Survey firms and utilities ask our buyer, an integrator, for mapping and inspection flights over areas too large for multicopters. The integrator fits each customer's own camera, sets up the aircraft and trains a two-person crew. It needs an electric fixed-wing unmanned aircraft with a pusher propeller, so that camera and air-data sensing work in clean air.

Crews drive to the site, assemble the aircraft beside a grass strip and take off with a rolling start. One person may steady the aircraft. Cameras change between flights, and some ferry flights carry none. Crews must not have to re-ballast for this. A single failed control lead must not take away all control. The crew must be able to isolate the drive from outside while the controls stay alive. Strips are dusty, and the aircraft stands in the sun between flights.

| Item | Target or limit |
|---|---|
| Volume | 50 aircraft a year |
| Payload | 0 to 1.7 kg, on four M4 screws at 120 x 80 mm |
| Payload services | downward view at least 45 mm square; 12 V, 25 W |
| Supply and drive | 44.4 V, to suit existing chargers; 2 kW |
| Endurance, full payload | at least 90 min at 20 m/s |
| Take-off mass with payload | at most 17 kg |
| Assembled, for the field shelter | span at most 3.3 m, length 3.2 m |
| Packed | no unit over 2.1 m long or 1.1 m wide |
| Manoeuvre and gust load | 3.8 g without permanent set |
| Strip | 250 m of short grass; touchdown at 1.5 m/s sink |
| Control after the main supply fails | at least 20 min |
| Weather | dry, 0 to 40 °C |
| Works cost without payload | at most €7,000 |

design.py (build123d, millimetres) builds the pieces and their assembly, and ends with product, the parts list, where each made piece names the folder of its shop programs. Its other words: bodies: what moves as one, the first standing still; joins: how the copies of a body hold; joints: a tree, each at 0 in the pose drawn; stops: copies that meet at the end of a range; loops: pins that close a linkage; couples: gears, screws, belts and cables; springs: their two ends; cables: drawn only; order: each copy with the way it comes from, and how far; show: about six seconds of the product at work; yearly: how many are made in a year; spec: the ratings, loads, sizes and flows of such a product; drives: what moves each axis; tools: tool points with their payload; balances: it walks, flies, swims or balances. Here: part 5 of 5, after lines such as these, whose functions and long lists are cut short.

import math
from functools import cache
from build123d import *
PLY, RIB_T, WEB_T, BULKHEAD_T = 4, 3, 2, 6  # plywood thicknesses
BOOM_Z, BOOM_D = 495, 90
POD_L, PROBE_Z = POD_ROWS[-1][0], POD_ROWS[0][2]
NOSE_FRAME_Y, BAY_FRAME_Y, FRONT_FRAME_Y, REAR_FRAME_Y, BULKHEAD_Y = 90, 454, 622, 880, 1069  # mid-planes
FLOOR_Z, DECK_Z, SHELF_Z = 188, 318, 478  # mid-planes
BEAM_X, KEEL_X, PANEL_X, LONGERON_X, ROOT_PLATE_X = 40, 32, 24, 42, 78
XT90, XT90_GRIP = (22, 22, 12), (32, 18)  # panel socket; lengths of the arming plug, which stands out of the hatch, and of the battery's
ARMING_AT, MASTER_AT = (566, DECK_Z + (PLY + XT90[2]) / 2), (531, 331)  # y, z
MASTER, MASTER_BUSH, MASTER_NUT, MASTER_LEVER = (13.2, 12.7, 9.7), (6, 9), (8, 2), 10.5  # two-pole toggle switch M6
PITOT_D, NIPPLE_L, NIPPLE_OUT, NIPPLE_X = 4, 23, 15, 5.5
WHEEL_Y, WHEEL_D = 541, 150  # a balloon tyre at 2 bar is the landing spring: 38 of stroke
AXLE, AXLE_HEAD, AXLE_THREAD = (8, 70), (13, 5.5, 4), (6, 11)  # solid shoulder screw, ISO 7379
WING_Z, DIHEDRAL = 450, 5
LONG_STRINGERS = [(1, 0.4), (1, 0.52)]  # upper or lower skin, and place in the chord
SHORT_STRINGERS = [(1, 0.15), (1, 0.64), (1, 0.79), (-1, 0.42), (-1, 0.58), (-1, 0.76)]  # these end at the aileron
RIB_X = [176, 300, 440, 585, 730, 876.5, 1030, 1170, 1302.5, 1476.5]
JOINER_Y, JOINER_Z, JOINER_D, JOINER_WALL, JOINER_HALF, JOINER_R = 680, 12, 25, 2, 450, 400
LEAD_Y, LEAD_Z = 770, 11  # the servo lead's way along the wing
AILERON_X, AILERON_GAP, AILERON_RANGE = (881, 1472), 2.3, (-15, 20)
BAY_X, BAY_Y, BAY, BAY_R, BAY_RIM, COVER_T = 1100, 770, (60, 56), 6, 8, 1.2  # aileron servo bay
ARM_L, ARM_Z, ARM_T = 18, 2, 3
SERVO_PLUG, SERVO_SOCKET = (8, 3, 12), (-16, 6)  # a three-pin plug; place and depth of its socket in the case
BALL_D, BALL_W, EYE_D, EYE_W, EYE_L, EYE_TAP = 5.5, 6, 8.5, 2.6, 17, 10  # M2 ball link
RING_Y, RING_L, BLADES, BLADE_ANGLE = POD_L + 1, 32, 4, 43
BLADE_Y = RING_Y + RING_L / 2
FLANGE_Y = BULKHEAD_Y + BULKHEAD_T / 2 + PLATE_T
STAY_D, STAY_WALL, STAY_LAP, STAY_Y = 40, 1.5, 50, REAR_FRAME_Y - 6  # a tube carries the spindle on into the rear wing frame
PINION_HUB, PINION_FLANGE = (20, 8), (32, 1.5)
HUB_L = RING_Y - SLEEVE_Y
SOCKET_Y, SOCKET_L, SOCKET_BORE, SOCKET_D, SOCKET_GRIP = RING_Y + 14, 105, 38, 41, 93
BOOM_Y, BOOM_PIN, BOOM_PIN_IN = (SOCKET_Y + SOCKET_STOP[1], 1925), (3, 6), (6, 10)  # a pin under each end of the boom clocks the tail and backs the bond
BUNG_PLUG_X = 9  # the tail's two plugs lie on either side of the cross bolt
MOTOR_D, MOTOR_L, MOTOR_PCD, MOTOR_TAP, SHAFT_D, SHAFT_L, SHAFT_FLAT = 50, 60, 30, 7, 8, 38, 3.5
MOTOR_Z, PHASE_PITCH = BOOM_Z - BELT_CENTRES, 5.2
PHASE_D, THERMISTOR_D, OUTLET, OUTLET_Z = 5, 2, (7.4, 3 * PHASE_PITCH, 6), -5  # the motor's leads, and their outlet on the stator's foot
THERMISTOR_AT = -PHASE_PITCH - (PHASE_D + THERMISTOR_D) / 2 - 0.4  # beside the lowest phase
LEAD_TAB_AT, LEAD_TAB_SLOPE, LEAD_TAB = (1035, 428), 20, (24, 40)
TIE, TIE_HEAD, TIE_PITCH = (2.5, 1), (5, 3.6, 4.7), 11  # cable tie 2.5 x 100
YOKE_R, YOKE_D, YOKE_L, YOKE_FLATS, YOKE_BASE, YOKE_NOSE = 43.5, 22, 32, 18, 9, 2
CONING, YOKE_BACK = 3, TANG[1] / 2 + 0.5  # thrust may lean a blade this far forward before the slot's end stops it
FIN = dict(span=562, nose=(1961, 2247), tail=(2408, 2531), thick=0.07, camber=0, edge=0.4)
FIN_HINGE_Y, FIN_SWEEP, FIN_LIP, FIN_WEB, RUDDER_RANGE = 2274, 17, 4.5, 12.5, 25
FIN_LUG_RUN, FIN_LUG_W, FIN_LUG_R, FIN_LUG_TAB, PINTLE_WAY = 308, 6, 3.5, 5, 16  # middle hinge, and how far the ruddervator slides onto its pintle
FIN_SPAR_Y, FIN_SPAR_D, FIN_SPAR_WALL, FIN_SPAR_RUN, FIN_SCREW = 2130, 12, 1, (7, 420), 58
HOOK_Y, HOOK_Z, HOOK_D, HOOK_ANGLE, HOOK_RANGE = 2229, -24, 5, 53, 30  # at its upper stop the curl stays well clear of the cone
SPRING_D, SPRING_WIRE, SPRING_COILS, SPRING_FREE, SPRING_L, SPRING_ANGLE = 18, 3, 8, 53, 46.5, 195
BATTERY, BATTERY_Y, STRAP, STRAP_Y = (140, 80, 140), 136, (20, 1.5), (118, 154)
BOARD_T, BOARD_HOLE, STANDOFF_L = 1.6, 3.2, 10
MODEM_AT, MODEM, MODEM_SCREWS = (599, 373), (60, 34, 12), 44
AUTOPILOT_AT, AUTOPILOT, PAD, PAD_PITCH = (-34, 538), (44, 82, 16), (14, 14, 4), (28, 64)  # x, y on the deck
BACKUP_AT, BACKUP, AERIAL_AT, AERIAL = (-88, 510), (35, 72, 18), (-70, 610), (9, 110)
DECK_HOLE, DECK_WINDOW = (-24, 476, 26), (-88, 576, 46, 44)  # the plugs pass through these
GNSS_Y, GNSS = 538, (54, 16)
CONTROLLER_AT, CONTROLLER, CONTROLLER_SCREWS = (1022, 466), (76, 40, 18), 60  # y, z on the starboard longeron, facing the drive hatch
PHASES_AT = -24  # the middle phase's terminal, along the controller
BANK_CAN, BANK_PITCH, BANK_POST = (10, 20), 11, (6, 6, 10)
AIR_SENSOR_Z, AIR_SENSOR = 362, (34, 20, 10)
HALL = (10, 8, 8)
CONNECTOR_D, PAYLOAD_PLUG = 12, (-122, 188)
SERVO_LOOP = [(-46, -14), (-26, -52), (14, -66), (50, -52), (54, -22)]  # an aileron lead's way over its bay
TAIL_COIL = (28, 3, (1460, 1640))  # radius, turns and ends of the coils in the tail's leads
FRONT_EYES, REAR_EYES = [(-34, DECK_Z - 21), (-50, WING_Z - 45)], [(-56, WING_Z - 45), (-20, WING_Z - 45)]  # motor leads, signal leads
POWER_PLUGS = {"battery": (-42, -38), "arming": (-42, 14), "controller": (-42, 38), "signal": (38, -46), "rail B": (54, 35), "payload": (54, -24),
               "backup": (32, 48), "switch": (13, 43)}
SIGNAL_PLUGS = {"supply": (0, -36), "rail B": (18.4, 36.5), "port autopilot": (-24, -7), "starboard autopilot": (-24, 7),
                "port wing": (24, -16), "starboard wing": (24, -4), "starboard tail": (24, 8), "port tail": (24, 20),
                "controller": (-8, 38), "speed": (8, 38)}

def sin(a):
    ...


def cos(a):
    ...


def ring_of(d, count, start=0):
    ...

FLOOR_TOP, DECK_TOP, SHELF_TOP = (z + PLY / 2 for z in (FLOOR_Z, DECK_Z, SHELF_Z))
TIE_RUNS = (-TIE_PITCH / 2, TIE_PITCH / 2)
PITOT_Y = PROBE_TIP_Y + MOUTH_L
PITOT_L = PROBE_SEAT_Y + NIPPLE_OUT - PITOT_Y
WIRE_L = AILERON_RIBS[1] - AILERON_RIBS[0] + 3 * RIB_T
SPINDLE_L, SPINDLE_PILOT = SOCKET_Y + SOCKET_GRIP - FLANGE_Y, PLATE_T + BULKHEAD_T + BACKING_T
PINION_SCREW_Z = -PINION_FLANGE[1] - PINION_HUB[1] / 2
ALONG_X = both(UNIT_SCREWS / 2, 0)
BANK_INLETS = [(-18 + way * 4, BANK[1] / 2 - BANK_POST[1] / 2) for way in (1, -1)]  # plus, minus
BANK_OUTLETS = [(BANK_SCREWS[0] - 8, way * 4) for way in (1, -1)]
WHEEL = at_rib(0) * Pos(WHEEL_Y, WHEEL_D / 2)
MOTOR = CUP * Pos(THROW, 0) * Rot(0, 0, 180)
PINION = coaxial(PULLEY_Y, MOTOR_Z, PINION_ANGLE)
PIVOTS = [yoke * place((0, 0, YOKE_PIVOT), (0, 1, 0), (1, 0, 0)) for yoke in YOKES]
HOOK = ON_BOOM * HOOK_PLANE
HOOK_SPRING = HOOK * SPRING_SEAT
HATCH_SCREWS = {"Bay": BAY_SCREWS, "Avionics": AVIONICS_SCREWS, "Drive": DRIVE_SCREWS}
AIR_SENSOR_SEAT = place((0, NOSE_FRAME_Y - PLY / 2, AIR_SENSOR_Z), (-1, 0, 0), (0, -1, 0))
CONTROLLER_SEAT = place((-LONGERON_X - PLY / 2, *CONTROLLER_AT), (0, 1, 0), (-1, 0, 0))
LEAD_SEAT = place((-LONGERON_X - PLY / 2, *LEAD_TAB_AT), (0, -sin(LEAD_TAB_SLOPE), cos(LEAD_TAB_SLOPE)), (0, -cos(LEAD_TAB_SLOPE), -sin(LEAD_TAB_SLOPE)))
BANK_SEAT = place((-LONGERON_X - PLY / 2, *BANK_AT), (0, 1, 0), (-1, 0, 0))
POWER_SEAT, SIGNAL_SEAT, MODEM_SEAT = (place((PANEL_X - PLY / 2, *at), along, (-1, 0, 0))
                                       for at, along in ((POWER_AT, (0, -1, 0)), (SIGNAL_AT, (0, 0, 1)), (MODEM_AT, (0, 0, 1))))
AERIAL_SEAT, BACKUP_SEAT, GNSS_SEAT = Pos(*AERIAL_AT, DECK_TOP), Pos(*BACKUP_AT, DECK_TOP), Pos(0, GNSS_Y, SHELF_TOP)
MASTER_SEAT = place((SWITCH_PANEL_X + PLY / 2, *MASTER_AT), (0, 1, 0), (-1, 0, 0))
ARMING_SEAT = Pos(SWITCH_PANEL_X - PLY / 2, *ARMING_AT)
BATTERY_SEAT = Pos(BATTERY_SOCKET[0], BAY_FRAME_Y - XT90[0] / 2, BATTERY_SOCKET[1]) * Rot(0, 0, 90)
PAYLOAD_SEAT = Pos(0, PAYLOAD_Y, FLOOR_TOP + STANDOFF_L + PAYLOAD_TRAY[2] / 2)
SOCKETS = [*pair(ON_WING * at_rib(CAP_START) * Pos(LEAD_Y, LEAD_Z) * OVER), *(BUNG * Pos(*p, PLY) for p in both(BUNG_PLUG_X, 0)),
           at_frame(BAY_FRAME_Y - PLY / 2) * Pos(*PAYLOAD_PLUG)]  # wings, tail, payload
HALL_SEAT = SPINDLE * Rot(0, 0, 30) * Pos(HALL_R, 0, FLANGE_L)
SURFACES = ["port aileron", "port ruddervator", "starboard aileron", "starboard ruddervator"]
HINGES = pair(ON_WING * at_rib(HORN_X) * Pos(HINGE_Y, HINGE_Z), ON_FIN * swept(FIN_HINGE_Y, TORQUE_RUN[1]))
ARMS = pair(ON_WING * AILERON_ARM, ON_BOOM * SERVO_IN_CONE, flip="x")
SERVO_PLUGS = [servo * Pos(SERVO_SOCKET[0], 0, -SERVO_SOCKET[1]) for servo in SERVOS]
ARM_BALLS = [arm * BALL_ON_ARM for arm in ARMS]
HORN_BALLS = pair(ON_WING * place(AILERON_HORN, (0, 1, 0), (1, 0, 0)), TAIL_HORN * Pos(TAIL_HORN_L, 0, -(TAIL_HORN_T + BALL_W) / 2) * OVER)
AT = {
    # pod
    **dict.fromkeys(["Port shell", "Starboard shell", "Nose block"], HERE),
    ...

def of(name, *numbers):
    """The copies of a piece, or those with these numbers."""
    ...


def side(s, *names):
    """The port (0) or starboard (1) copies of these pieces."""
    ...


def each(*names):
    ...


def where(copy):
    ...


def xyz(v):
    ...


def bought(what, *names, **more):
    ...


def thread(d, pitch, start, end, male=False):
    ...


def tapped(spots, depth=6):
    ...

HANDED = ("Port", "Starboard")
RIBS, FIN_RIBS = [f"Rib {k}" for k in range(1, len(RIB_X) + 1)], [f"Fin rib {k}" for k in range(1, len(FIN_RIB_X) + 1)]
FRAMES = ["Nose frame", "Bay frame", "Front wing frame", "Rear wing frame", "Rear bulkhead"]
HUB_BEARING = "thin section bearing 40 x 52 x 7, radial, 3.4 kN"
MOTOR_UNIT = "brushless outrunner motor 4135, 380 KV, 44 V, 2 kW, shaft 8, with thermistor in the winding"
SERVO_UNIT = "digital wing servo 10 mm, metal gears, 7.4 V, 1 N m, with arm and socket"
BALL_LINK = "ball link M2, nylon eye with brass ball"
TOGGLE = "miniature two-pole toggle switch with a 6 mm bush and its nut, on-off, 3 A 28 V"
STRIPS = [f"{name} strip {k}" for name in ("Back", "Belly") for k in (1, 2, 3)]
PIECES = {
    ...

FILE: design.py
    **bought(HUB_BEARING, "Hub bearing inner ring", material="bearing steel", finish="ground steel", grams=13.3),
    **bought(HUB_BEARING, "Hub bearing balls", material="steel balls in a brass cage", finish="brass", grams=3.5),
    **bought("shoulder screw 4 x 18, M3, 12.9", "Blade bolt", material="alloy steel 12.9", finish="zinc steel", grams=2.9,
             threads=[thread(3, 0.5, (0, 0, -YOKE_FLATS), (0, 0, -YOKE_FLATS - 7), True)]),
    **bought("shoulder screw 8 x 70, M6, ISO 7379, 12.9", "Axle", material="alloy steel 12.9", finish="zinc steel", grams=35,
             threads=[thread(AXLE_THREAD[0], 1, (0, 0, -AXLE[1]), (0, 0, -AXLE[1] - AXLE_THREAD[1]), True)]),
    **bought("tapped brass pillar M3 x 10", "Standoff", material="brass", finish="brass", grams=1.8,
             threads=tapped([(0, 0)], STANDOFF_L)),
    **bought("bonded nut plate M3", "Nut plate", "Unit nut plate", material="stainless steel", finish="stainless steel", grams=1.2, threads=tapped([(0, 0)], 4.5)),
    **bought("inflatable balloon tyre 150 x 50 with needle valve, 2 bar, for a 50 mm rim", "Tyre", material="rubber", finish="black rubber", grams=140),
    **bought("timing belt round-tooth 5 mm, 15 wide, endless, 340 long, 68 teeth", "Belt",  # high-power grade
             material="rubber", finish="black rubber", grams=17, flexible=True),
    **bought("timing pulley HTD 5M, 18 teeth, 15 mm belt, bore 8", "Pinion", material="aluminium", finish="aluminium", grams=33,
             threads=[thread(4, 0.7, *((r * cos(a), r * sin(a), PINION_SCREW_Z) for r in (SHAFT_D / 2, PINION_HUB[0] / 2))) for a in (0, 90)]),
    **bought(MOTOR_UNIT, "Motor stator", material="copper on silicon steel", finish="copper", grams=260,
             threads=[thread(4, 0.7, (*p, 0), (*p, -MOTOR_TAP)) for p in ring_of(MOTOR_PCD, 4, 45)]),
    **bought(MOTOR_UNIT, "Motor rotor", material="aluminium and steel", finish="black anodised", grams=140),
    **bought(SERVO_UNIT, "Servo", material="aluminium", finish="red anodised", grams=26),
    **bought(SERVO_UNIT, "Servo arm", material="aluminium", finish="black anodised", grams=2, threads=[thread(2, 0.4, (0, ARM_L, ARM_Z), (0, ARM_L, ARM_Z + ARM_T))]),
    **bought(BALL_LINK, "Link ball", material="brass", finish="brass", grams=0.6),
    **bought(BALL_LINK, "Link eye", material="nylon", finish="black plastic", grams=0.4, threads=[thread(2, 0.4, (EYE_L, 0, 0), (EYE_L - EYE_TAP, 0, 0))]),
    **bought("lithium-ion battery 12S4P 44.4 V 640 Wh with protection board, thermistor and pull loop", "Battery", material="lithium-ion cells", finish="blue plastic", grams=2800),
    **bought("hook-and-loop battery strap 20 x 620", "Battery strap", material="webbing", finish="black fabric", grams=12, flexible=True),
    **bought("lithium-polymer battery 3S 11.1 V 1000 mAh with protection board, thermistor and XT30 plug", "Backup battery", material="lithium-polymer cells",
             finish="blue plastic", grams=85),
    **bought("hook-and-loop strap 20 x 180", "Backup strap", material="webbing", finish="black fabric", grams=3.5, flexible=True),
    **bought("cable tie 2.5 x 100, nylon, 80 N", "Lead tie", material="pa66", finish="natural white nylon", grams=0.3, flexible=True),
    **bought("autopilot flight controller 5 V 2.5 W with two protected supply inputs and current-limited outlets", "Autopilot", material="ABS", finish="dark grey plastic", grams=45),
    **bought("three-phase speed controller 12S 80 A with input for the motor's thermistor", "Motor controller", material="aluminium", finish="black anodised", grams=95),
    **bought("low-ESR capacitor bank for a 12S controller, 8 x 330 uF 63 V, 25 A ripple, with surge diode", "Capacitor bank", material="capacitors on FR4",
             finish="black plastic", grams=38),
    **bought("radio modem 900 MHz 5 V 4 W", "Radio modem", material="aluminium", finish="aluminium", grams=25),
    **bought("satellite receiver with compass 5 V 0.5 W", "Satellite receiver", material="ABS", finish="black plastic", grams=35, threads=tapped(ALONG_X)),
    **bought("differential pressure sensor 1 psi, 5 V", "Air data sensor", material="ABS", finish="black plastic", grams=10, threads=tapped(ALONG_X)),
    **bought("dipole aerial 900 MHz", "Aerial", material="ABS", finish="black plastic", grams=14, threads=tapped([(0, 0)])),
    **bought("Hall sensor 5 V, potted", "Hall sensor", material="epoxy", finish="black plastic", grams=1),
    **bought("XT90 panel socket 90 A", "Arming socket", "Battery socket", material="nylon", finish="yellow plastic", grams=10),
    **bought("XT90 anti-spark arming plug 90 A", "Arming plug", material="nylon", finish="red plastic", grams=14),
    **bought("XT90 anti-spark plug 90 A", "Battery plug", material="nylon", finish="yellow plastic", grams=10),
    **bought(TOGGLE, "Master switch", material="phenolic and brass", finish="blue plastic", grams=4.8, threads=[thread(MASTER_BUSH[0], 0.75, (0, 0, 0), (0, 0, MASTER_BUSH[1]), True)]),
    **bought(TOGGLE, "Master switch lever", material="brass", finish="chrome", grams=0.7),
    **bought(TOGGLE, "Master switch nut", material="brass", finish="chrome", grams=0.4, threads=[thread(MASTER_BUSH[0], 0.75, (0, 0, 0), (0, 0, MASTER_NUT[1]))]),
    **bought("keyed circular panel socket, 6 pins, 5 A", "Loom socket", material="nylon", finish="black plastic", grams=3),
    **bought("latching servo plug, 3 pins, 3 A", "Servo plug", material="nylon", finish="black plastic", grams=0.5),
    **bought("keyed circular plug, 6 pins, 5 A", "Loom plug", material="nylon", finish="black plastic", grams=3),
}

# ---------------------------------------------------------------- bodies and joints
SURFACE_COPIES = [names for s, hand in enumerate(HANDED)
                  for names in (of(f"{hand} aileron") + side(s, "Horn screw", "Horn nut"), side(s, "Ruddervator", "Torque rod", "Tail horn") + of("Ball screw", 5 + s))]
BODIES = {
    "airframe": ["Bay frame-1"],
    "hub": each("Hub pulley", "Magnet", "Pulley screw", "Hub sleeve", "Hub bearing outer ring", "Hub ring", "Ring screw",
                "Blade yoke", "Yoke dowel", "Yoke screw", "Blade bolt", "Blade washer", "Blade nut"),
    "rotor": each("Motor rotor", "Pinion", "Set screw"),
    **{f"blade {k}": of("Blade", k) + of("Blade bush", k) for k in range(1, BLADES + 1)},
    "wheel": each("Wheel hub", "Tyre", "Wheel bearing outer ring"),
    "hook": each("Hook knuckle", "Hook", "Hook lock pin", "Hook seat pin"),
}


def joint(name, on, moves, at, axis, kind="hinge", **more):
    return {"name": name, "type": kind, "on": on, "moves": moves, "at": xyz(at), "axis": xyz(axis), **more}


FORWARD, AFT, PORT, STARBOARD, ABOVE, BELOW = (0, -1, 0), (0, 1, 0), (1, 0, 0), (-1, 0, 0), (0, 0, 1), (0, 0, -1)
JOINTS = [
    joint("propeller", "airframe", "hub", (0, BLADE_Y, BOOM_Z), FORWARD),
    joint("motor", "airframe", "rotor", PINION.position, FORWARD),
    *(joint(f"blade {k} fold", "hub", f"blade {k}", pivot.position, Plane(pivot).z_dir, range=[-CONING, 90], holds_by="load")
      for k, pivot in enumerate(PIVOTS, 1)),
    joint("wheel", "airframe", "wheel", WHEEL.position, PORT),
    joint("hook", "airframe", "hook", HOOK.position, PORT, range=[0, HOOK_RANGE]),
]
STOPS = [{"joint": f"blade {k} fold", "at": angle, "between": [f"Blade-{k}", f"Blade yoke-{k}"]} for k in range(1, BLADES + 1) for angle in (-CONING, 90)]
STOPS += [{"joint": "hook", "at": angle, "between": ["Hook knuckle-1", "Hook stop pin-1"]} for angle in (0, HOOK_RANGE)]
DRIVES = [{"joint": "propeller", "by": ["Motor stator-1", "Motor rotor-1"], "rated": 2.6, "peak": 4, "speed": 35000, "brake": False}]
AILERON_DRIVE, RUDDER_DRIVE = dict(rated=1.3, peak=1.9, speed=210), dict(rated=0.75, peak=1.05, speed=360)  # at the hinge, after arm and horn
LOOPS = []
for k, name in enumerate(SURFACES, 1):  # positive: the trailing edge rises
    hinge, arm, ball, horn = (Plane(places[k - 1]) for places in (HINGES, ARMS, ARM_BALLS, HORN_BALLS))
    BODIES[name] = SURFACE_COPIES[k - 1] + of("Link ball", k + 4)
    BODIES[f"{name} arm"] = [f"Servo arm-{k}", f"Link ball-{k}", f"Ball screw-{k}"]
    BODIES[f"{name} rod"] = [f"Pushrod-{k}", *of("Link eye", k, k + 4), *of("Link nut", k, k + 4)]
    JOINTS += [joint(name, "airframe", name, hinge.origin, hinge.z_dir * math.copysign(1, hinge.z_dir.X), range=list(AILERON_RANGE) if k % 2 else [-RUDDER_RANGE, RUDDER_RANGE]),
               joint(f"{name} servo", "airframe", f"{name} arm", arm.origin, arm.z_dir, range=[-45, 45]),
               joint(f"{name} link", f"{name} arm", f"{name} rod", ball.origin, ball.z_dir, "ball", range={"tilt": [-15, 15], "lean": [-15, 15], "turn": [-60, 60]})]
    LOOPS.append({"type": "ball", "between": [f"{name} rod", name], "at": xyz(horn.origin), "axis": xyz(horn.z_dir)})
    DRIVES.append({"joint": name, "by": [f"Servo-{k}", f"Servo arm-{k}"], **(AILERON_DRIVE if k % 2 else RUDDER_DRIVE), "brake": False})


# ---------------------------------------------------------------- joins
def joined(kind, these, those):
    return [[a, b, kind] for a in these for b in those]


def paired(kind, these, those):
    return [[a, b, kind] for a, b in zip(these, those)]


def stringers(s, layer):
    """Those of one wing under its upper (1) or lower (-1) skin."""
    return [copy for copy, row in zip(side(s, "Stringer", "Short stringer"), LONG_STRINGERS + SHORT_STRINGERS) if row[0] == layer]


SHELLS, DUCTS = each("Port shell", "Starboard shell"), each("Air duct", "Starboard air duct")
# Screws that go into metal take thread locker
JOINS = [
    *joined("glue", SHELLS, each(*FRAMES, *STRIPS, "Nose block", "End ring")),
    *joined("glue", SHELLS[:1], SHELLS[1:]),
    *joined("glue", SHELLS[1:], each("Bay flange", "Avionics flange", "Drive flange")),
    *paired("glue", DUCTS, SHELLS),
    *joined("glue", DUCTS, of("Rear wing frame")),
    ["Battery guard-1", "Nose frame-1", "glue"],
    *paired("glue", each(*STRIPS), each("Bay frame", "Front wing frame", "Rear bulkhead", "Bay frame", "Front wing frame")),
    ["Camera pane-1", "Belly strip 1-1", "glue"],
    *joined("glue", each("Nose frame", "Bay frame"), each("Floor beam", "Battery tray")),
    *joined("glue", each("Bay frame", "Front wing frame"), each("Wheel box side", "Power tray", "Avionics panel", "Avionics deck", "Receiver shelf")),
    *joined("glue", of("Avionics panel"), each("Power tray", "Avionics deck", "Receiver shelf")),
    ["Switch panel-1", "Avionics deck-1", "glue"],
    *paired("glue", of("Unit nut plate"), of("Longeron", 2, 2) + of("Avionics panel", 1, 1) + of("Longeron", 2, 2)),
    *joined("glue", of("Root plate"), each("Front wing frame", "Rear wing frame", "Wing joiner")),
    *joined("glue", of("Root doubler"), each("Front wing frame", "Wing joiner")),
    *paired("glue", of("Root doubler"), of("Root plate")),
    *joined("glue", of("Joiner pin"), of("Wing joiner")),
    *paired("glue", of("Axle bush"), of("Wheel box side")),
    *joined("glue", of("Longeron"), each("Rear wing frame", "Rear bulkhead")),
    *joined("glue", each("Floor beam", "Battery stop"), of("Battery tray")),
    *joined("glue", of("Wheel box side"), of("Power tray")),
    *paired("press", of("Hatch insert"), [f"{name} flange-1" for name, screws in HATCH_SCREWS.items() for _ in screws]),
    *paired("braze", each("Probe mouth", "Probe tube", "Probe cone", "Probe stem", "Probe plug", "Probe plug", "Probe mouth"),
            each("Probe tube", "Probe cone", "Probe stem", "Probe plug", "Static nipple", "Pitot line", "Pitot line")),
    ["Wheel hub-1", "Tyre-1", "press"],
    *joined("glue", of("Wheel hub"), of("Wheel bearing outer ring")),
    *joined("press", of("Payload tray"), of("Payload nut")),
    *joined("glue", of("Damper pad"), each("Avionics deck", "Autopilot")),
    *joined("tie", of("Battery strap"), each("Battery", "Battery tray")),
    *joined("tie", of("Backup strap"), each("Backup battery", "Avionics deck")),
    *joined("tie", of("Lead tie"), of("Longeron", 2)),
    *joined("glue", of("Arming socket"), each("Avionics deck", "Switch panel")),
    ["Battery socket-1", "Bay frame-1", "glue"],
    *paired("press", each("Arming plug", "Battery plug"), each("Arming socket", "Battery socket")),
    *paired("glue", of("Loom socket"), each("Rib 1", "Spindle bung", "Spindle bung", "Bay frame")),
    *paired("press", each("Loom plug", "Servo plug"), of("Loom socket", 1, 2, 3, 4) + of("Servo")),
    *joined("glue", of("Spindle"), each("Spindle tube", "Spindle bung", "Hall sensor")),
    ["Spindle tube-1", "Rear wing frame-1", "glue"],
    ["Backing ring-1", "Rear bulkhead-1", "glue"],
    ["Motor eccentric-1", "Motor plate-1", "clamp"],
    *paired("overmould", of("Blade"), of("Blade bush")),
    *joined("press", of("Hub sleeve"), of("Hub bearing outer ring")),  # with retaining compound, for a warm hub
    *joined("glue", of("Magnet"), of("Hub pulley")),
    *joined("press", of("Yoke dowel"), of("Hub ring")),
    *joined("glue", of("Boom"), each("Boom socket", "Tail cone")),
    *paired("glue", of("Boom pin"), each("Boom socket", "Tail cone")),
    *joined("press", of("Tail insert"), of("Tail cone")),
    *joined("glue", of("Hook knuckle"), each("Hook", "Hook lock pin", "Hook seat pin")),
    *joined("glue", each("Hook pin", "Hook stop pin"), of("Tail cover")),
    *joined("press", of("Torque bush"), of("Tail cone")),
]

for s, hand in enumerate(HANDED):
    skins, ribs = each(f"{hand} upper skin", f"{hand} lower skin"), side(s, *RIBS)
    fin_skins, fin_ribs = side(s, "Fin skin A", "Fin skin B"), side(s, *FIN_RIBS)
    JOINS += [
        *joined("glue", ribs, skins + side(s, "Spar web")),
        *joined("glue", skins, [f"{hand} nose strip-1", *side(s, "Trailing strip")]),
        [*skins, "glue"],
        *paired("glue", side(s, "Spar cap"), skins),
        *joined("glue", side(s, "Spar cap"), side(s, "Spar web")),
        *joined("glue", stringers(s, 1), skins[:1] + ribs[:1]),
        *joined("glue", stringers(s, -1), skins[1:] + ribs[:1]),
        *joined("glue", side(s, "Rear spar"), skins + side(s, "Hinge lug") + ribs[5:]),
        *joined("glue", side(s, "Joiner sleeve"), ribs[:3] + side(s, "Bolt block")),
        *joined("glue", side(s, "Bolt block"), ribs[2:3]),
        *joined("press", side(s, "Bolt block"), side(s, "Wing insert")),
        *joined("glue", side(s, "Incidence pin"), ribs[:2]),
        *joined("glue", side(s, "Nut plate")[:2], ribs[-1:]),
        *joined("glue", side(s, "Nut plate")[2:], side(s, "Servo frame")),
        *joined("glue", side(s, "Spur block"), ribs[-2:-1]),
        *joined("glue", side(s, "Spur block", "Servo frame"), skins[1:]),
        *joined("glue", fin_ribs, fin_skins + side(s, "Fin spar")),
        *joined("glue", side(s, "Fin tip", "Fin rear spar", "Fin nose strip"), fin_skins),
        [*fin_skins, "glue"],
        *joined("glue", side(s, "Fin hinge lug"), side(s, "Fin rear spar", "Pintle")),
        *joined("glue", side(s, "Fin peg"), fin_ribs[:1]),
        *joined("glue", side(s, "Tip pin"), side(s, "Fin tip")),
        *joined("glue", side(s, "Torque rod"), side(s, "Ruddervator")),
    ]


# ---------------------------------------------------------------- order of assembly
def put(these, way, travel=30):
    return [{"put": these, "from": xyz(way), "travel": travel}]


def lay(these, *moves):
    return [{"put": these, "path": [xyz(move) for move in moves]}]


def fit(these, travel=30, way=1):
    """Each copy comes along its own z axis, as a screw does."""
    ways = {}
    for copy in these:
        ways.setdefault(tuple(xyz(where(copy).z_dir * way)), []).append(copy)
    return [{"put": group, "from": list(direction), "travel": travel} for direction, group in ways.items()]


def first(copy):
    return [{"put": [copy]}]


def group(name, *parts):
    return [{"group": name, "steps": sum(parts, [])}]


def posts(*numbers):
    return fit(of("Standoff", *numbers)) + fit(of("Standoff screw", *numbers))


def link_steps(k):
    eyes = [[f"Link eye-{n}", f"Link ball-{n}"] for n in (k, k + 4)]
    return group(f"link {k}", first(f"Pushrod-{k}"), fit(of("Link nut", k, k + 4), way=-1), *(put(end, -where(end[0]).x_dir) for end in eyes))


def wing_steps(s):
    hand, k = HANDED[s], 2 * s + 1
    out, up = where(f"Rib 1-{s + 1}").z_dir * (1 - 2 * s), where(f"{hand} upper skin-1").z_dir
    upper, lower = side(s, "Spar cap")
    servo, under = [f"Servo-{k}", f"Servo arm-{k}"], -where(f"Servo frame-{s + 1}").z_dir
    return [
        *group(f"{hand} servo", first(f"{hand} servo cover-1"), lay(servo, where(servo[0]).z_dir * 0.2, -under * 40), fit(of("Servo screw", 2 * k - 1, 2 * k), 8),
               fit(of("Servo plug", k), 8)),  # the lead, laid through the ribs before the skins go on, hangs out of the bay for this
        *link_steps(k),
        *group(f"{hand} wing",
               first(f"Spar web-{s + 1}"), put(side(s, *RIBS), -up, 80), put([upper], up), put([lower], -up), fit(side(s, "Stringer", "Short stringer"), way=-1),
               put(side(s, "Bolt block"), -out), fit(side(s, "Wing insert")), put(side(s, "Joiner sleeve", "Incidence pin"), -out, 300),
               fit(side(s, "Nut plate")[:2], 10), fit(of("Loom socket", s + 1)), fit(of("Loom plug", s + 1)),
               put(side(s, "Rear spar"), up), put(side(s, "Hinge lug"), AFT),
               group(f"{hand} underside", first(f"{hand} lower skin-1"), put(side(s, "Servo frame"), up), fit(side(s, "Nut plate")[2:])),
               put([f"@{hand} underside"], -up, 60), put(side(s, "Spur block"), up, 50),
               put([f"{hand} nose strip-1", *side(s, "Trailing strip")], up, 50),
               put([f"{hand} upper skin-1"], up, 60),
               put([f"{hand} aileron-1"], AFT, 40), put(side(s, "Hinge wire"), out, WIRE_L + 10),
               put([f"{hand} tip cap-1"], out), fit(side(s, "Tip cap screw"), 40), put(side(s, "Spur"), -up), fit(side(s, "Spur screw")),
               put([f"@{hand} servo"], under), fit(side(s, "Servo cover screw")),
               put([f"@link {k}"], -up, 15), fit(of("Ball screw", k) + side(s, "Horn screw"), 18), fit(side(s, "Horn nut"), 8)),
        *put([f"@{hand} wing"], out, JOINER_HALF), *fit(side(s, "Wing bolt"), 70)]


def fin_steps(s):
    k = 2 * s + 2
    run, aft, normal = where(f"Fin spar-{s + 1}").z_dir, where(f"Fin spar-{s + 1}").x_dir, where(f"Fin tip-{s + 1}").z_dir
    return [
        *group(f"rudder {s + 1}", first(f"Ruddervator-{s + 1}"), put(side(s, "Torque rod"), -run, 50)),
        *group(f"fin {s + 1}", first(f"Fin spar-{s + 1}"), *(put([rib], run, FIN["span"]) for rib in side(s, *FIN_RIBS)), put(side(s, "Fin peg"), -run),
               put(side(s, "Fin rear spar"), AFT), put(side(s, "Fin hinge lug"), aft), put(side(s, "Pintle"), run),
               put(side(s, "Fin skin A"), normal), put(side(s, "Fin tip", "Fin nose strip"), -normal), put(side(s, "Fin skin B"), -normal),
               lay([f"@rudder {s + 1}"], -run * PINTLE_WAY, aft * 30), fit(side(s, "Tip pin"))),
        *group(f"horn {s + 1}", link_steps(k), first(f"Tail horn-{s + 1}"), put([f"@link {k}"], -run, 10), fit(of("Ball screw", 5 + s), 14)),
        *put([f"Servo-{k}", f"Servo arm-{k}"], BELOW, 70), *fit(of("Servo screw", 2 * k - 1, 2 * k) + of("Servo plug", k), 10),
        *lay([f"@horn {s + 1}"], where(f"Tail horn-{s + 1}").x_dir * 12, (8 * s - 4, 0, -60)), *fit([f"Ball screw-{k}"], 14),
        *fit(side(s, "Torque bush"), 40), *put([f"@fin {s + 1}"], run, 90), *fit(side(s, "Fin screw"))]


WING_WAYS = [Vector(way * cos(DIHEDRAL), 0, sin(DIHEDRAL)) for way in (1, -1)]
SPRING_WAY = Plane(HOOK_SPRING).z_dir
ORDER = [
    *first("Bay frame-1"), *fit(of("Loom socket", 5)), *put(of("Battery socket"), FORWARD),
    *put(of("Floor beam"), FORWARD),
    *group("payload", first("Payload tray-1"), fit(of("Payload nut"))),
    *group("floor", first("Battery tray-1"), put(of("Battery stop"), ABOVE), posts(1, 2, 3, 4), put(["@payload"], ABOVE), fit(of("Board screw", 1, 2, 3, 4))),
    *put(["@floor"], FORWARD),
    *group("nose frame", first("Nose frame-1"), fit(each("Air data sensor", "Battery guard", "Trim weight")), fit(of("Unit screw", 1, 2)),
           fit(of("Trim washer")), fit(of("Trim screw"))),
    *put(["@nose frame"], FORWARD),
    *put(of("Wheel box side"), AFT), *fit(of("Axle bush"), 10),
    *group("switches", first("Switch panel-1"), put(each("Master switch", "Master switch lever"), PORT), put(each("Master switch nut", "Arming socket"), STARBOARD)),
    *group("deck", first("Avionics deck-1"), put(["@switches"], STARBOARD), put(each("Damper pad", "Aerial"), ABOVE), fit(of("Unit screw", 5))),
    *group("receiver", first("Receiver shelf-1"), fit(of("Satellite receiver")), fit(of("Unit screw", 3, 4))),
    *group("rack", first("Avionics panel-1"), posts(*range(5, 13)), fit(of("Unit nut plate", 3, 4)),
           put(of("Power tray"), BELOW), put(["@receiver"], ABOVE), put(["@deck"], STARBOARD)),
    *put(["@rack"], AFT), *put(of("Front wing frame"), AFT),
    *group("wing box", first("Wing joiner-1"), put(of("Joiner pin"), AFT, 45),
           *(put(side(s, plate), way, JOINER_HALF) for plate in ("Root doubler", "Root plate") for s, way in enumerate(WING_WAYS))),
    *group("rear frame", first("Rear wing frame-1"), *(lay([duct], (25 * way, -100, -70)) for duct, way in zip(DUCTS, (1, -1)))),
    *put(["@wing box"], AFT), *put(["@rear frame"], AFT), *put(of("Longeron"), AFT), *fit(of("Unit nut plate", 1, 2, 5, 6), 10), *put(of("Rear bulkhead"), AFT),
    *group("wheel", first("Wheel hub-1"), put(of("Tyre"), PORT), put(of("Bearing tube"), PORT),
           *(fit([f"Wheel bearing outer ring-{k}", f"Wheel bearing inner ring-{k}"]) for k in (1, 2))),
    *put(["@wheel"], BELOW, WHEEL_D), *put(of("Axle spacer"), BELOW), *fit(of("Axle"), 90), *fit(of("Axle washer")), *fit(of("Axle nut")),
    # propeller drive
    *fit(of("Backing ring"), 15), *put(of("Motor plate"), AFT),
    *group("spindle", first("Spindle-1"), put(of("Spindle tube"), FORWARD, 60)),
    *put(["@spindle"], AFT, FLANGE_Y - STAY_Y + 10), *fit(of("Spindle bolt")), *fit(of("Hall sensor")),
    *lay(of("Spindle bolt nut", 2, 3), (0, -15, 0), (0, 0, -200)), *lay(of("Spindle bolt nut", 1, 4, 5, 6), (0, -15, 0), (0, 0, 80)),
    *group("motor", first("Motor eccentric-1"), put(each("Motor stator", "Motor rotor"), FORWARD, 50), fit(of("Motor screw"))),
    *put(["@motor"], FORWARD, 50), *fit(of("Pinion")), *fit(of("Set screw"), 10),
    *group("hub", first("Hub sleeve-1"), put([f"Hub bearing {part}-1" for part in ("outer ring", "inner ring", "balls")], FORWARD),
           put(of("Hub pulley"), FORWARD), put(of("Magnet"), FORWARD), fit(of("Pulley screw")),
           put(of("Bearing spacer"), AFT, HUB_L), put([f"Hub bearing {part}-2" for part in ("outer ring", "inner ring", "balls")], AFT)),
    *put(["@hub"], AFT, SPINDLE_L),
    {"put": ["Belt-1"], "in_place": "wound"},  # endless: it is slipped over hub and pinion while the eccentric is turned up
    *put(of("Spindle nut"), AFT, SPINDLE_L), *fit(of("Lock screw"), 10), *fit(of("Spindle bung")), *fit(of("Loom socket", 3, 4)),
    # the pod is closed
    *group("camera port", first("Belly strip 1-1"), fit(of("Camera pane"))),
    *put(each("Back strip 1", "Back strip 3"), ABOVE), *put(of("Back strip 2"), ABOVE),
    *put(["@camera port"], BELOW), *put(of("Belly strip 2"), BELOW), *put(of("Belly strip 3"), BELOW),
    *group("probe", first("Probe cone-1"), put(of("Probe tube"), FORWARD), put(of("Probe mouth"), FORWARD), put(of("Probe stem"), AFT), put(of("Probe plug"), AFT),
           put(of("Pitot line"), AFT, PITOT_L), put(of("Static nipple"), AFT)),
    *group("nose", first("Nose block-1"), put(["@probe"], FORWARD, 100), fit(of("Probe screw"))),
    *lay(SHELLS[:1], Vector(PORT) * 25, WING_WAYS[0] * JOINER_HALF),
    *put(["@nose"], STARBOARD, 100), *put(of("End ring"), AFT, SPINDLE_L),
    *group("starboard side", first(SHELLS[1]), put(each("Bay flange", "Avionics flange", "Drive flange"), PORT, 200), fit(of("Hatch insert"), 10)),
    *lay(["@starboard side"], Vector(STARBOARD) * 25, WING_WAYS[1] * JOINER_HALF),
    *put(of("Hub ring"), AFT, SPINDLE_L), *fit(of("Ring screw"), 40),
    *fit(of("Yoke dowel")), *fit(of("Blade yoke")), *fit(of("Yoke screw"), 50),
    # through the hatches, as in service
    *fit(of("Pinch screw")), *lay(of("Capacitor bank"), (-2, 0, 0), (0, 70, 0), (-80, 0, 0)), *fit(of("Bank screw"), 20),
    *fit(of("Motor controller"), 80), *fit(of("Unit bolt", 1, 2)),
    {"put": of("Lead tie"), "in_place": "tied"},  # once the belt is tight
    *fit(each("Power board", "Signal board"), 220), *fit(of("Board screw", *range(5, 13)), 220),
    *lay(of("Radio modem"), (-40, 0, 0), (0, -40, 0), (-180, 0, 0)), *fit(of("Unit bolt", 3, 4), 220),
    *lay(of("Autopilot"), (0, 0, 30), (-200, 0, 0)), *lay(of("Backup battery"), (0, 0, 30), (-150, 0, 0)),
    {"put": of("Backup strap"), "in_place": "tied"},
    # tail
    *group("hook", first("Hook knuckle-1"), put(of("Hook"), (0, cos(HOOK_ANGLE), -sin(HOOK_ANGLE))), put(of("Hook lock pin"), STARBOARD)),
    *group("tail cover", first("Tail cover-1"), lay(of("Hook spring"), -SPRING_WAY * 8, Vector(ABOVE) * 30), lay(["@hook"], -SPRING_WAY * 8, Vector(BELOW) * 60),
           put(each("Hook seat pin", "Hook pin", "Hook stop pin"), STARBOARD, 60)),
    *group("tail", first("Tail cone-1"), fit(of("Tail insert")), fin_steps(0), fin_steps(1), put(["@tail cover"], BELOW, 50), fit(of("Tail cover screw")),
           put(of("Boom"), FORWARD, 50), put(of("Boom socket"), FORWARD, SOCKET_L), put(of("Boom pin"), BELOW)),
    *fit(of("Loom plug", 3, 4)), *put(["@tail"], AFT, 2 * SOCKET_L), *fit(of("Cross bolt"), 80),
    *wing_steps(0), *wing_steps(1),
    # ready to fly; the battery passes ahead of the payload
    *(step for blade, bush in zip(of("Blade"), of("Blade bush"))
      for step in group(f"moulded {blade}", first(blade), fit([bush])) + put([f"@moulded {blade}"], where(blade).z_dir)),
    *fit(of("Blade bolt")), *fit(of("Blade washer"), 10), *fit(of("Blade nut"), 10),
    *lay(of("Battery"), (0, 0, 13), (0, 54, 0), (-300, 0, 0)),
    {"put": of("Battery strap"), "in_place": "tied"},
    *lay(of("Battery plug"), (0, -40, 0), (0, 0, 50), (-150, 0, 0)),
    *put(each("Bay hatch", "Avionics hatch", "Drive hatch"), STARBOARD), *fit(of("Hatch screw"), 10), *put(of("Arming plug"), STARBOARD),
]


# ---------------------------------------------------------------- cables
def laid(d, colour, stations):
    """Through points, each with its direction."""
    return {"d": d, "finish": colour, "through": [["airframe", xyz(p), xyz(Vector(v).normalized())] for p, v in stations]}


def cable(d, colour, start, leave, *way):
    """From start, leaving in that direction, through the points; the last two are its end and the direction there."""
    points = [Vector(p) for p in (start, *way[:-1])]
    between = [(b - a).normalized() + (c - b).normalized() for a, b, c in zip(points, points[1:], points[2:])]
    return laid(d, colour, zip(points, [leave, *between, way[-1]]))


def spot(at, *point):
    return (at * Pos(*point)).position


def on_power(plug, pole=0, out=0):
    x, y = POWER_PLUGS[plug]
    return spot(POWER_SEAT, x + 3.6 * pole, y, STANDOFF_L + BOARD_T + out)


def on_signal(plug, out=0):
    return spot(SIGNAL_SEAT, *SIGNAL_PLUGS[plug], STANDOFF_L + BOARD_T + out)


def on_autopilot(column, row, out=0):
    return Vector(AUTOPILOT_AT[0] + 10 * column, AUTOPILOT_AT[1] + 14 * row, DECK_TOP + PAD[2] + AUTOPILOT[2] - 4 + out)


def on_bank(post, out=9):
    return spot(BANK_SEAT, *post, out)


def on_servo(k, out=0):
    return spot(SERVO_PLUGS[k], 0, 0, SERVO_PLUG[2] + out)


def bend(start, leave, end, arrive):
    """Five points of an even bend, each with its direction."""
    reach = 0.42 * (end - start).length
    way = Edge.make_bezier(start, start + leave * reach, end - arrive * reach, end)
    return [(way @ (k / 4), way % (k / 4)) for k in range(5)]


def motor_lead(d, colour, beside, height, root):
    """From the controller, at that height over its base, under both ties, round the tab's edge and square into the stator's foot, at root from the axis."""
    aft, tied = -Plane(LEAD_SEAT).z_dir, lambda run: spot(LEAD_SEAT, beside, d / 2, -run)
    return laid(d, colour, bend(spot(CONTROLLER_SEAT, PHASES_AT + beside, CONTROLLER[1] / 2, height), Vector(BELOW), tied(TIE_RUNS[0] - TIE[0]), aft)
                + bend(tied(LEAD_TAB[0] / 2), aft, spot(MOTOR, root, beside, OUTLET_Z + (OUTLET[2] - PHASE_D) / 2), -Plane(MOTOR).x_dir))


def coiled(start):
    """A retractile stretch of a tail lead, which lets the tail stand 300 behind its place while it is plugged in."""
    radius, turns, (front, back) = TAIL_COIL
    return [Vector(radius * cos(start + 60 * k), front + (back - front) * k / (6 * turns), BOOM_Z + radius * sin(start + 60 * k)) for k in range(6 * turns + 1)]


# Rails:
#   44.4 V, 45 A peak (the controller's limit: 4,200 rpm and 90 N of static thrust):
#     battery > its socket > bolted 60 A fuse > shunt > arming plug > capacitor bank > motor controller (80 A) > three phases > motor. 10 AWG leads, XT90 and XT60 plugs.
#     Pulling the arming plug cuts the motor and leaves the controls alive. The controller brakes and parks the propeller,
#     and takes the current back when the thermistor in the motor's winding reads 110 C.
#   The controls' four converters draw through diodes from the battery (5 A fuse) or from the 11.1 V backup battery (10 A fuse):
#     if the battery's protection board opens, the backup battery flies the glide home, for half an hour at 20 W.
#     The master switch stops all five converters by grounding their enable lines, so a broken lead leaves them running.
#     Port and starboard have a pole and a two-core lead each (the payload's converter goes with port), so a shorted lead stops one side only.
#   7.4 V, 5 A, twice: a converter on the power board > signal board > a fast 2.5 A fuse and a pin of its own for each servo (2.1 A peak), which holds its own encoder.
#     Rail A feeds the port aileron and ruddervator, rail B the starboard ones, so a short leaves the other side and the throttle working until its fuse has blown.
#   5 V, 3 A, twice: a converter on the power board for each side > signal board, in the same lead as that side's rail > that side's buffer and its own input of the autopilot
#     > radio modem, satellite receiver, air data sensor. The Hall sensor draws from the starboard one.
#   12 V, 3 A: battery > a 2 A fuse of its own > converter on the power board > payload socket.
# Signals: autopilot > a lead and a buffer on the signal board for each side > its two servos, and with the starboard ones the controller's throttle; motor thermistor > controller;
#   the port tail plug uses pins 1 to 3, the starboard one 4 to 6, so that swapped plugs move nothing;
#   Hall sensor, battery current and battery voltage > signal board > autopilot.
# The plugs on the boards, the other leads' ties and the sleeve round the tail's leads aren't drawn
(FRONT_POWER, FRONT_SIGNAL), (REAR_POWER, REAR_SIGNAL) = ([Vector(x, y, z) for x, z in eyes] for y, eyes in ((FRONT_FRAME_Y, FRONT_EYES), (REAR_FRAME_Y, REAR_EYES)))
IN_FRONT_EYE = [FRONT_SIGNAL + Vector(x, 0, z) for x, z in ring_of(7.6, 5) + [(0, 0)]]
CABLES = []
for pole, colour, inlet, outlet in zip((1, -1), ("red silicone", "black silicone"), BANK_INLETS, BANK_OUTLETS):
    x, y, z = (Vector(way) * 3.6 * pole for way in (PORT, AFT, ABOVE))
    CABLES += [
        cable(5, colour, Vector(-50, BATTERY_Y + BATTERY[1] / 2, 310) + x, AFT, Vector(-92, 240, 290) + x, Vector(-98, 340, 215) + x,
              spot(BATTERY_SEAT, -XT90_GRIP[1], 0, 0) + x, AFT),
        cable(5, colour, spot(BATTERY_SEAT, XT90[0], 0, 0) + x, AFT, Vector(-92, 530, 200) + x, Vector(-60, 576, 213) - y, on_power("battery", pole, 24), on_power("battery", pole), PORT),
        cable(5, "red silicone", on_power("arming", pole), STARBOARD, on_power("arming", pole, 40), Vector(-74, 578, 288) - y, Vector(-90, 574, DECK_Z) - y,
              Vector(-116, ARMING_AT[0], 334) - y, spot(ARMING_SEAT, XT90[0], 0, 0) - y, STARBOARD),
        cable(5, colour, on_power("controller", pole), STARBOARD, Vector(-24, 593, 293) - (x + y) * 0.75, FRONT_POWER - x * 0.8,
              Vector(-42, 750, 330) - x, REAR_POWER - Vector(0, 25, 6) - x * 0.8, REAR_POWER - x * 0.8, Vector(-55, 912, 413) - x * 0.6 + (y - z) * 0.6,
              on_bank(inlet, 7) - Vector(0, 0, BANK_POST[1] / 2), ABOVE),
        cable(5, colour, on_bank(outlet, 7) + Vector(0, BANK_POST[0] / 2, 0), AFT, spot(CONTROLLER_SEAT, -CONTROLLER[0] / 2, outlet[1], 7), AFT),
        cable(2.5, colour, spot(BACKUP_SEAT, 0, BACKUP[1] / 2, 10) + x / 2, AFT, Vector(-84, 564, DECK_Z) + x / 2, Vector(-66, 548, 296) + x / 2,
              on_power("backup", -pole * 0.7, 28), on_power("backup", -pole * 0.7), PORT),
        cable(1.5, "grey rubber", spot(MASTER_SEAT, 2.4 * pole, 0, -MASTER[2]), PORT, Vector(-128, 542, 330) - x / 3, Vector(-102, 564, DECK_Z) - x / 3, Vector(-76, 548, 286) + z / 3,
              on_power("switch", pole * 0.35, 28), on_power("switch", pole * 0.35), PORT)]
CABLES += [motor_lead(PHASE_D, colour, PHASE_PITCH * k, 9, (MOTOR_D + OUTLET[0]) / 2)
           for k, colour in ((-1, "red silicone"), (0, "yellow silicone"), (1, "black silicone"))]
for s, hand in enumerate(("port", "starboard")):
    way, wing, plug = 1 - 2 * s, AT[f"{HANDED[s]} upper skin"][0], f"{hand} wing"
    in_wing = lambda x, y=LEAD_Y, z=LEAD_Z: spot(wing, way * x, y, z)
    loop = [in_wing(BAY_X + x, BAY_Y + y, 14) for x, y in SERVO_LOOP]  # service loop: the servo comes 120 out of its bay
    CABLES += [
        cable(3, "black rubber", on_signal(plug), STARBOARD, on_signal(plug, 25), IN_FRONT_EYE[2 + s] - Vector(0, 26, 0), IN_FRONT_EYE[2 + s],
              IN_FRONT_EYE[2 + s] + Vector(0, 28, -8), (-25 + 45 * way, 720, 380), (28 * way, 800, 370), (14 * way, 825, 405), (14 * way, 780, 445),  # slack, to unplug the wing
              in_wing(ROOT_PLATE_X - 22), in_wing(ROOT_PLATE_X), spot(SOCKETS[s], 0, 0, 20), WING_WAYS[s]),
        cable(3, "black rubber", spot(SOCKETS[s], 0, 0, -12), WING_WAYS[s], *(in_wing(x) for x in RIB_X[1:7]), *loop,
              on_servo(2 * s, 15) + Vector(0, 0, 5), on_servo(2 * s), -WING_WAYS[s]),
        cable(4, "grey rubber", on_signal(f"{hand} autopilot"), STARBOARD, on_autopilot(0.4, s - 1, 21), on_autopilot(-1, s - 1), BELOW),
        cable(3, "black rubber", on_signal(f"{hand} tail"), STARBOARD, on_signal(f"{hand} tail", 22), IN_FRONT_EYE[1 + 4 * s] - Vector(0, 24, 0), IN_FRONT_EYE[1 + 4 * s],
              (2 * way - 32, 720, 421.5 + 1.5 * way), (2 * way - 2, 810, 481.5 + 1.5 * way), (5 * way, STAY_Y, BOOM_Z), (BUNG_PLUG_X * way, SOCKET_Y, BOOM_Z),
              spot(SOCKETS[2 + s], 0, 0, -12), AFT),
        cable(3, "black rubber", spot(SOCKETS[2 + s], 0, 0, 20), AFT, *coiled(180 * s), (4 * way, BOOM_Y[1], BOOM_Z - 10), (5 * way, FIN_SPAR_Y, BOOM_Z),
              on_servo(2 * s + 1, 14) - Vector(0, 12, 0), on_servo(2 * s + 1), ABOVE)]
CABLES += [
    cable(2.5, "grey rubber", on_signal("controller"), STARBOARD, on_signal("controller", 22), IN_FRONT_EYE[4] - Vector(0, 20, 3), IN_FRONT_EYE[4],
          (-36, 760, 398), REAR_SIGNAL - Vector(2, 20, 1), REAR_SIGNAL - Vector(2, 0, 0), (-40, 940, 424), (-50, 976, 432), spot(CONTROLLER_SEAT, -35, CONTROLLER[1] / 2, 9), ABOVE),
    motor_lead(THERMISTOR_D, "grey rubber", THERMISTOR_AT, 3, math.sqrt((MOTOR_D / 2 - 1) ** 2 - THERMISTOR_AT ** 2)),  # thermistor
    cable(2, "grey rubber", on_signal("speed"), STARBOARD, on_signal("speed", 14), IN_FRONT_EYE[0] - Vector(0, 20, 2), IN_FRONT_EYE[0],
          (-28, 760, 398), REAR_SIGNAL + Vector(2, -20, 0), REAR_SIGNAL + Vector(2, 0, 0), (38, 980, 420), (LONGERON_X + 1.5 * PLY, *LEAD_TAB_AT),
          (43, BULKHEAD_Y - 14, MOTOR_Z + 16), (43, FLANGE_Y, MOTOR_Z + 17), (44, FLANGE_Y + 9, 460), spot(HALL_SEAT, HALL[0] / 2, 0, HALL[2] / 2), -Plane(HALL_SEAT).x_dir),
    cable(5, "black rubber", on_power("signal"), STARBOARD, on_power("signal", out=30) + Vector(0, -4, 14), (-30, 482, 270), (*DECK_HOLE[:2], DECK_Z), on_signal("supply", 26) - Vector(0, 5, 11),
          on_signal("supply"), PORT),
    cable(4, "black rubber", on_power("rail B"), STARBOARD, on_power("rail B", out=26) + Vector(0, -4, 6), (DECK_HOLE[0] + 5, DECK_HOLE[1] - 5, DECK_Z), (-26, 476, 370),
          on_signal("rail B", 24) - Vector(0, 6, 4), on_signal("rail B"), PORT),
    cable(3, "black rubber", on_power("payload"), STARBOARD, on_power("payload", out=20), (-90, 498, 222), (PAYLOAD_PLUG[0], 486, 196), spot(SOCKETS[4], 0, 0, -12), FORWARD),
    cable(3, "black rubber", spot(GNSS_SEAT, 0, -GNSS[0] / 2, 8), FORWARD, (0, GNSS_Y - 52, SHELF_Z - 4), (-34, 500, 420), on_autopilot(-1, -2, 25), on_autopilot(-1, -2), BELOW),
    cable(3, "black rubber", spot(MODEM_SEAT, -10, -8, MODEM[2]), STARBOARD, (-22, 582, 358), on_autopilot(-1, 2), BELOW),
    cable(2, "brown rubber", spot(MODEM_SEAT, -MODEM[0] / 2, 10, 6), BELOW, (0, AERIAL_AT[1], DECK_TOP + 6), spot(AERIAL_SEAT, AERIAL[0] / 2 + 1.5, 0, 6), STARBOARD),
    cable(2.5, "black rubber", spot(AIR_SENSOR_SEAT, -AIR_SENSOR[0] / 2, 0, 5), PORT, (34, 81, 350), (44, NOSE_FRAME_Y, 339), (50, 140, 355), (30, 300, 440), (-10, BAY_FRAME_Y, 410),
          on_autopilot(1, -2, 25), on_autopilot(1, -2), BELOW),
    # total and static pressure
    *(cable(5, "clear silicone", (x, PITOT_Y + PITOT_L, PROBE_Z), AFT, (x * 1.3, NOSE_FRAME_Y - 12, PROBE_Z + 28), spot(AIR_SENSOR_SEAT, -port, AIR_SENSOR[1] / 2 + 8, 5), ABOVE)
      for x, port in ((0, 0), (NIPPLE_X, NIPPLE_X + 2))),
]

product = {
    "name": "Fixed-wing pusher propeller UAV",
    "yearly": 50,
    "pieces": PIECES,
    "bodies": BODIES,
    "joins": JOINS,
    "joints": JOINTS,
    "stops": STOPS,
    "loops": LOOPS,
    "couples": [{"follows": "motor", "drive": "propeller", "between": ["Pinion-1", "Hub pulley-1"], "belt": "Belt-1"}],
    "springs": [{"copy": "Hook spring-1", "from": ["hook", xyz(HOOK_SPRING.position)], "to": ["airframe", xyz((HOOK_SPRING * Pos(0, 0, SPRING_L)).position)]}],
    "drives": DRIVES,
    "tools": [{"on": "Payload tray-1", "at": xyz(PAYLOAD_SEAT.position), "payload_kg": 1.7}],
    "balances": True,
    "cables": CABLES,
    "order": ORDER,
    "show": [
        {"move": {"propeller": 360}, "seconds": 1},
        {"move": {"propeller": 900, "port aileron": 20, "starboard aileron": -15}, "seconds": 0.8, "steady": True},
        {"move": {"propeller": 1620, "port aileron": -15, "starboard aileron": 20}, "seconds": 1, "steady": True},
        {"move": {"propeller": 2160, "port aileron": 0, "starboard aileron": 0, "port ruddervator": 25, "starboard ruddervator": 25}, "seconds": 0.8, "steady": True},
        {"move": {"propeller": 2880, "port ruddervator": -25, "starboard ruddervator": -25}, "seconds": 1, "steady": True},
        {"move": {"propeller": 3420, "port ruddervator": 25, "wheel": 360}, "seconds": 0.8, "steady": True},
        {"move": {"propeller": 3600, "port ruddervator": 0, "starboard ruddervator": 0, "wheel": 720, "hook": HOOK_RANGE}, "seconds": 0.8},
        {"move": {f"blade {k} fold": 90 for k in range(1, BLADES + 1)}, "seconds": 0.7},
    ],
    "spec": {"size": [3000, 2908, None], "grams": 12000, "volts": 44.4, "watts": 2000},  # the mass is an estimate: ready to fly, without payload
}
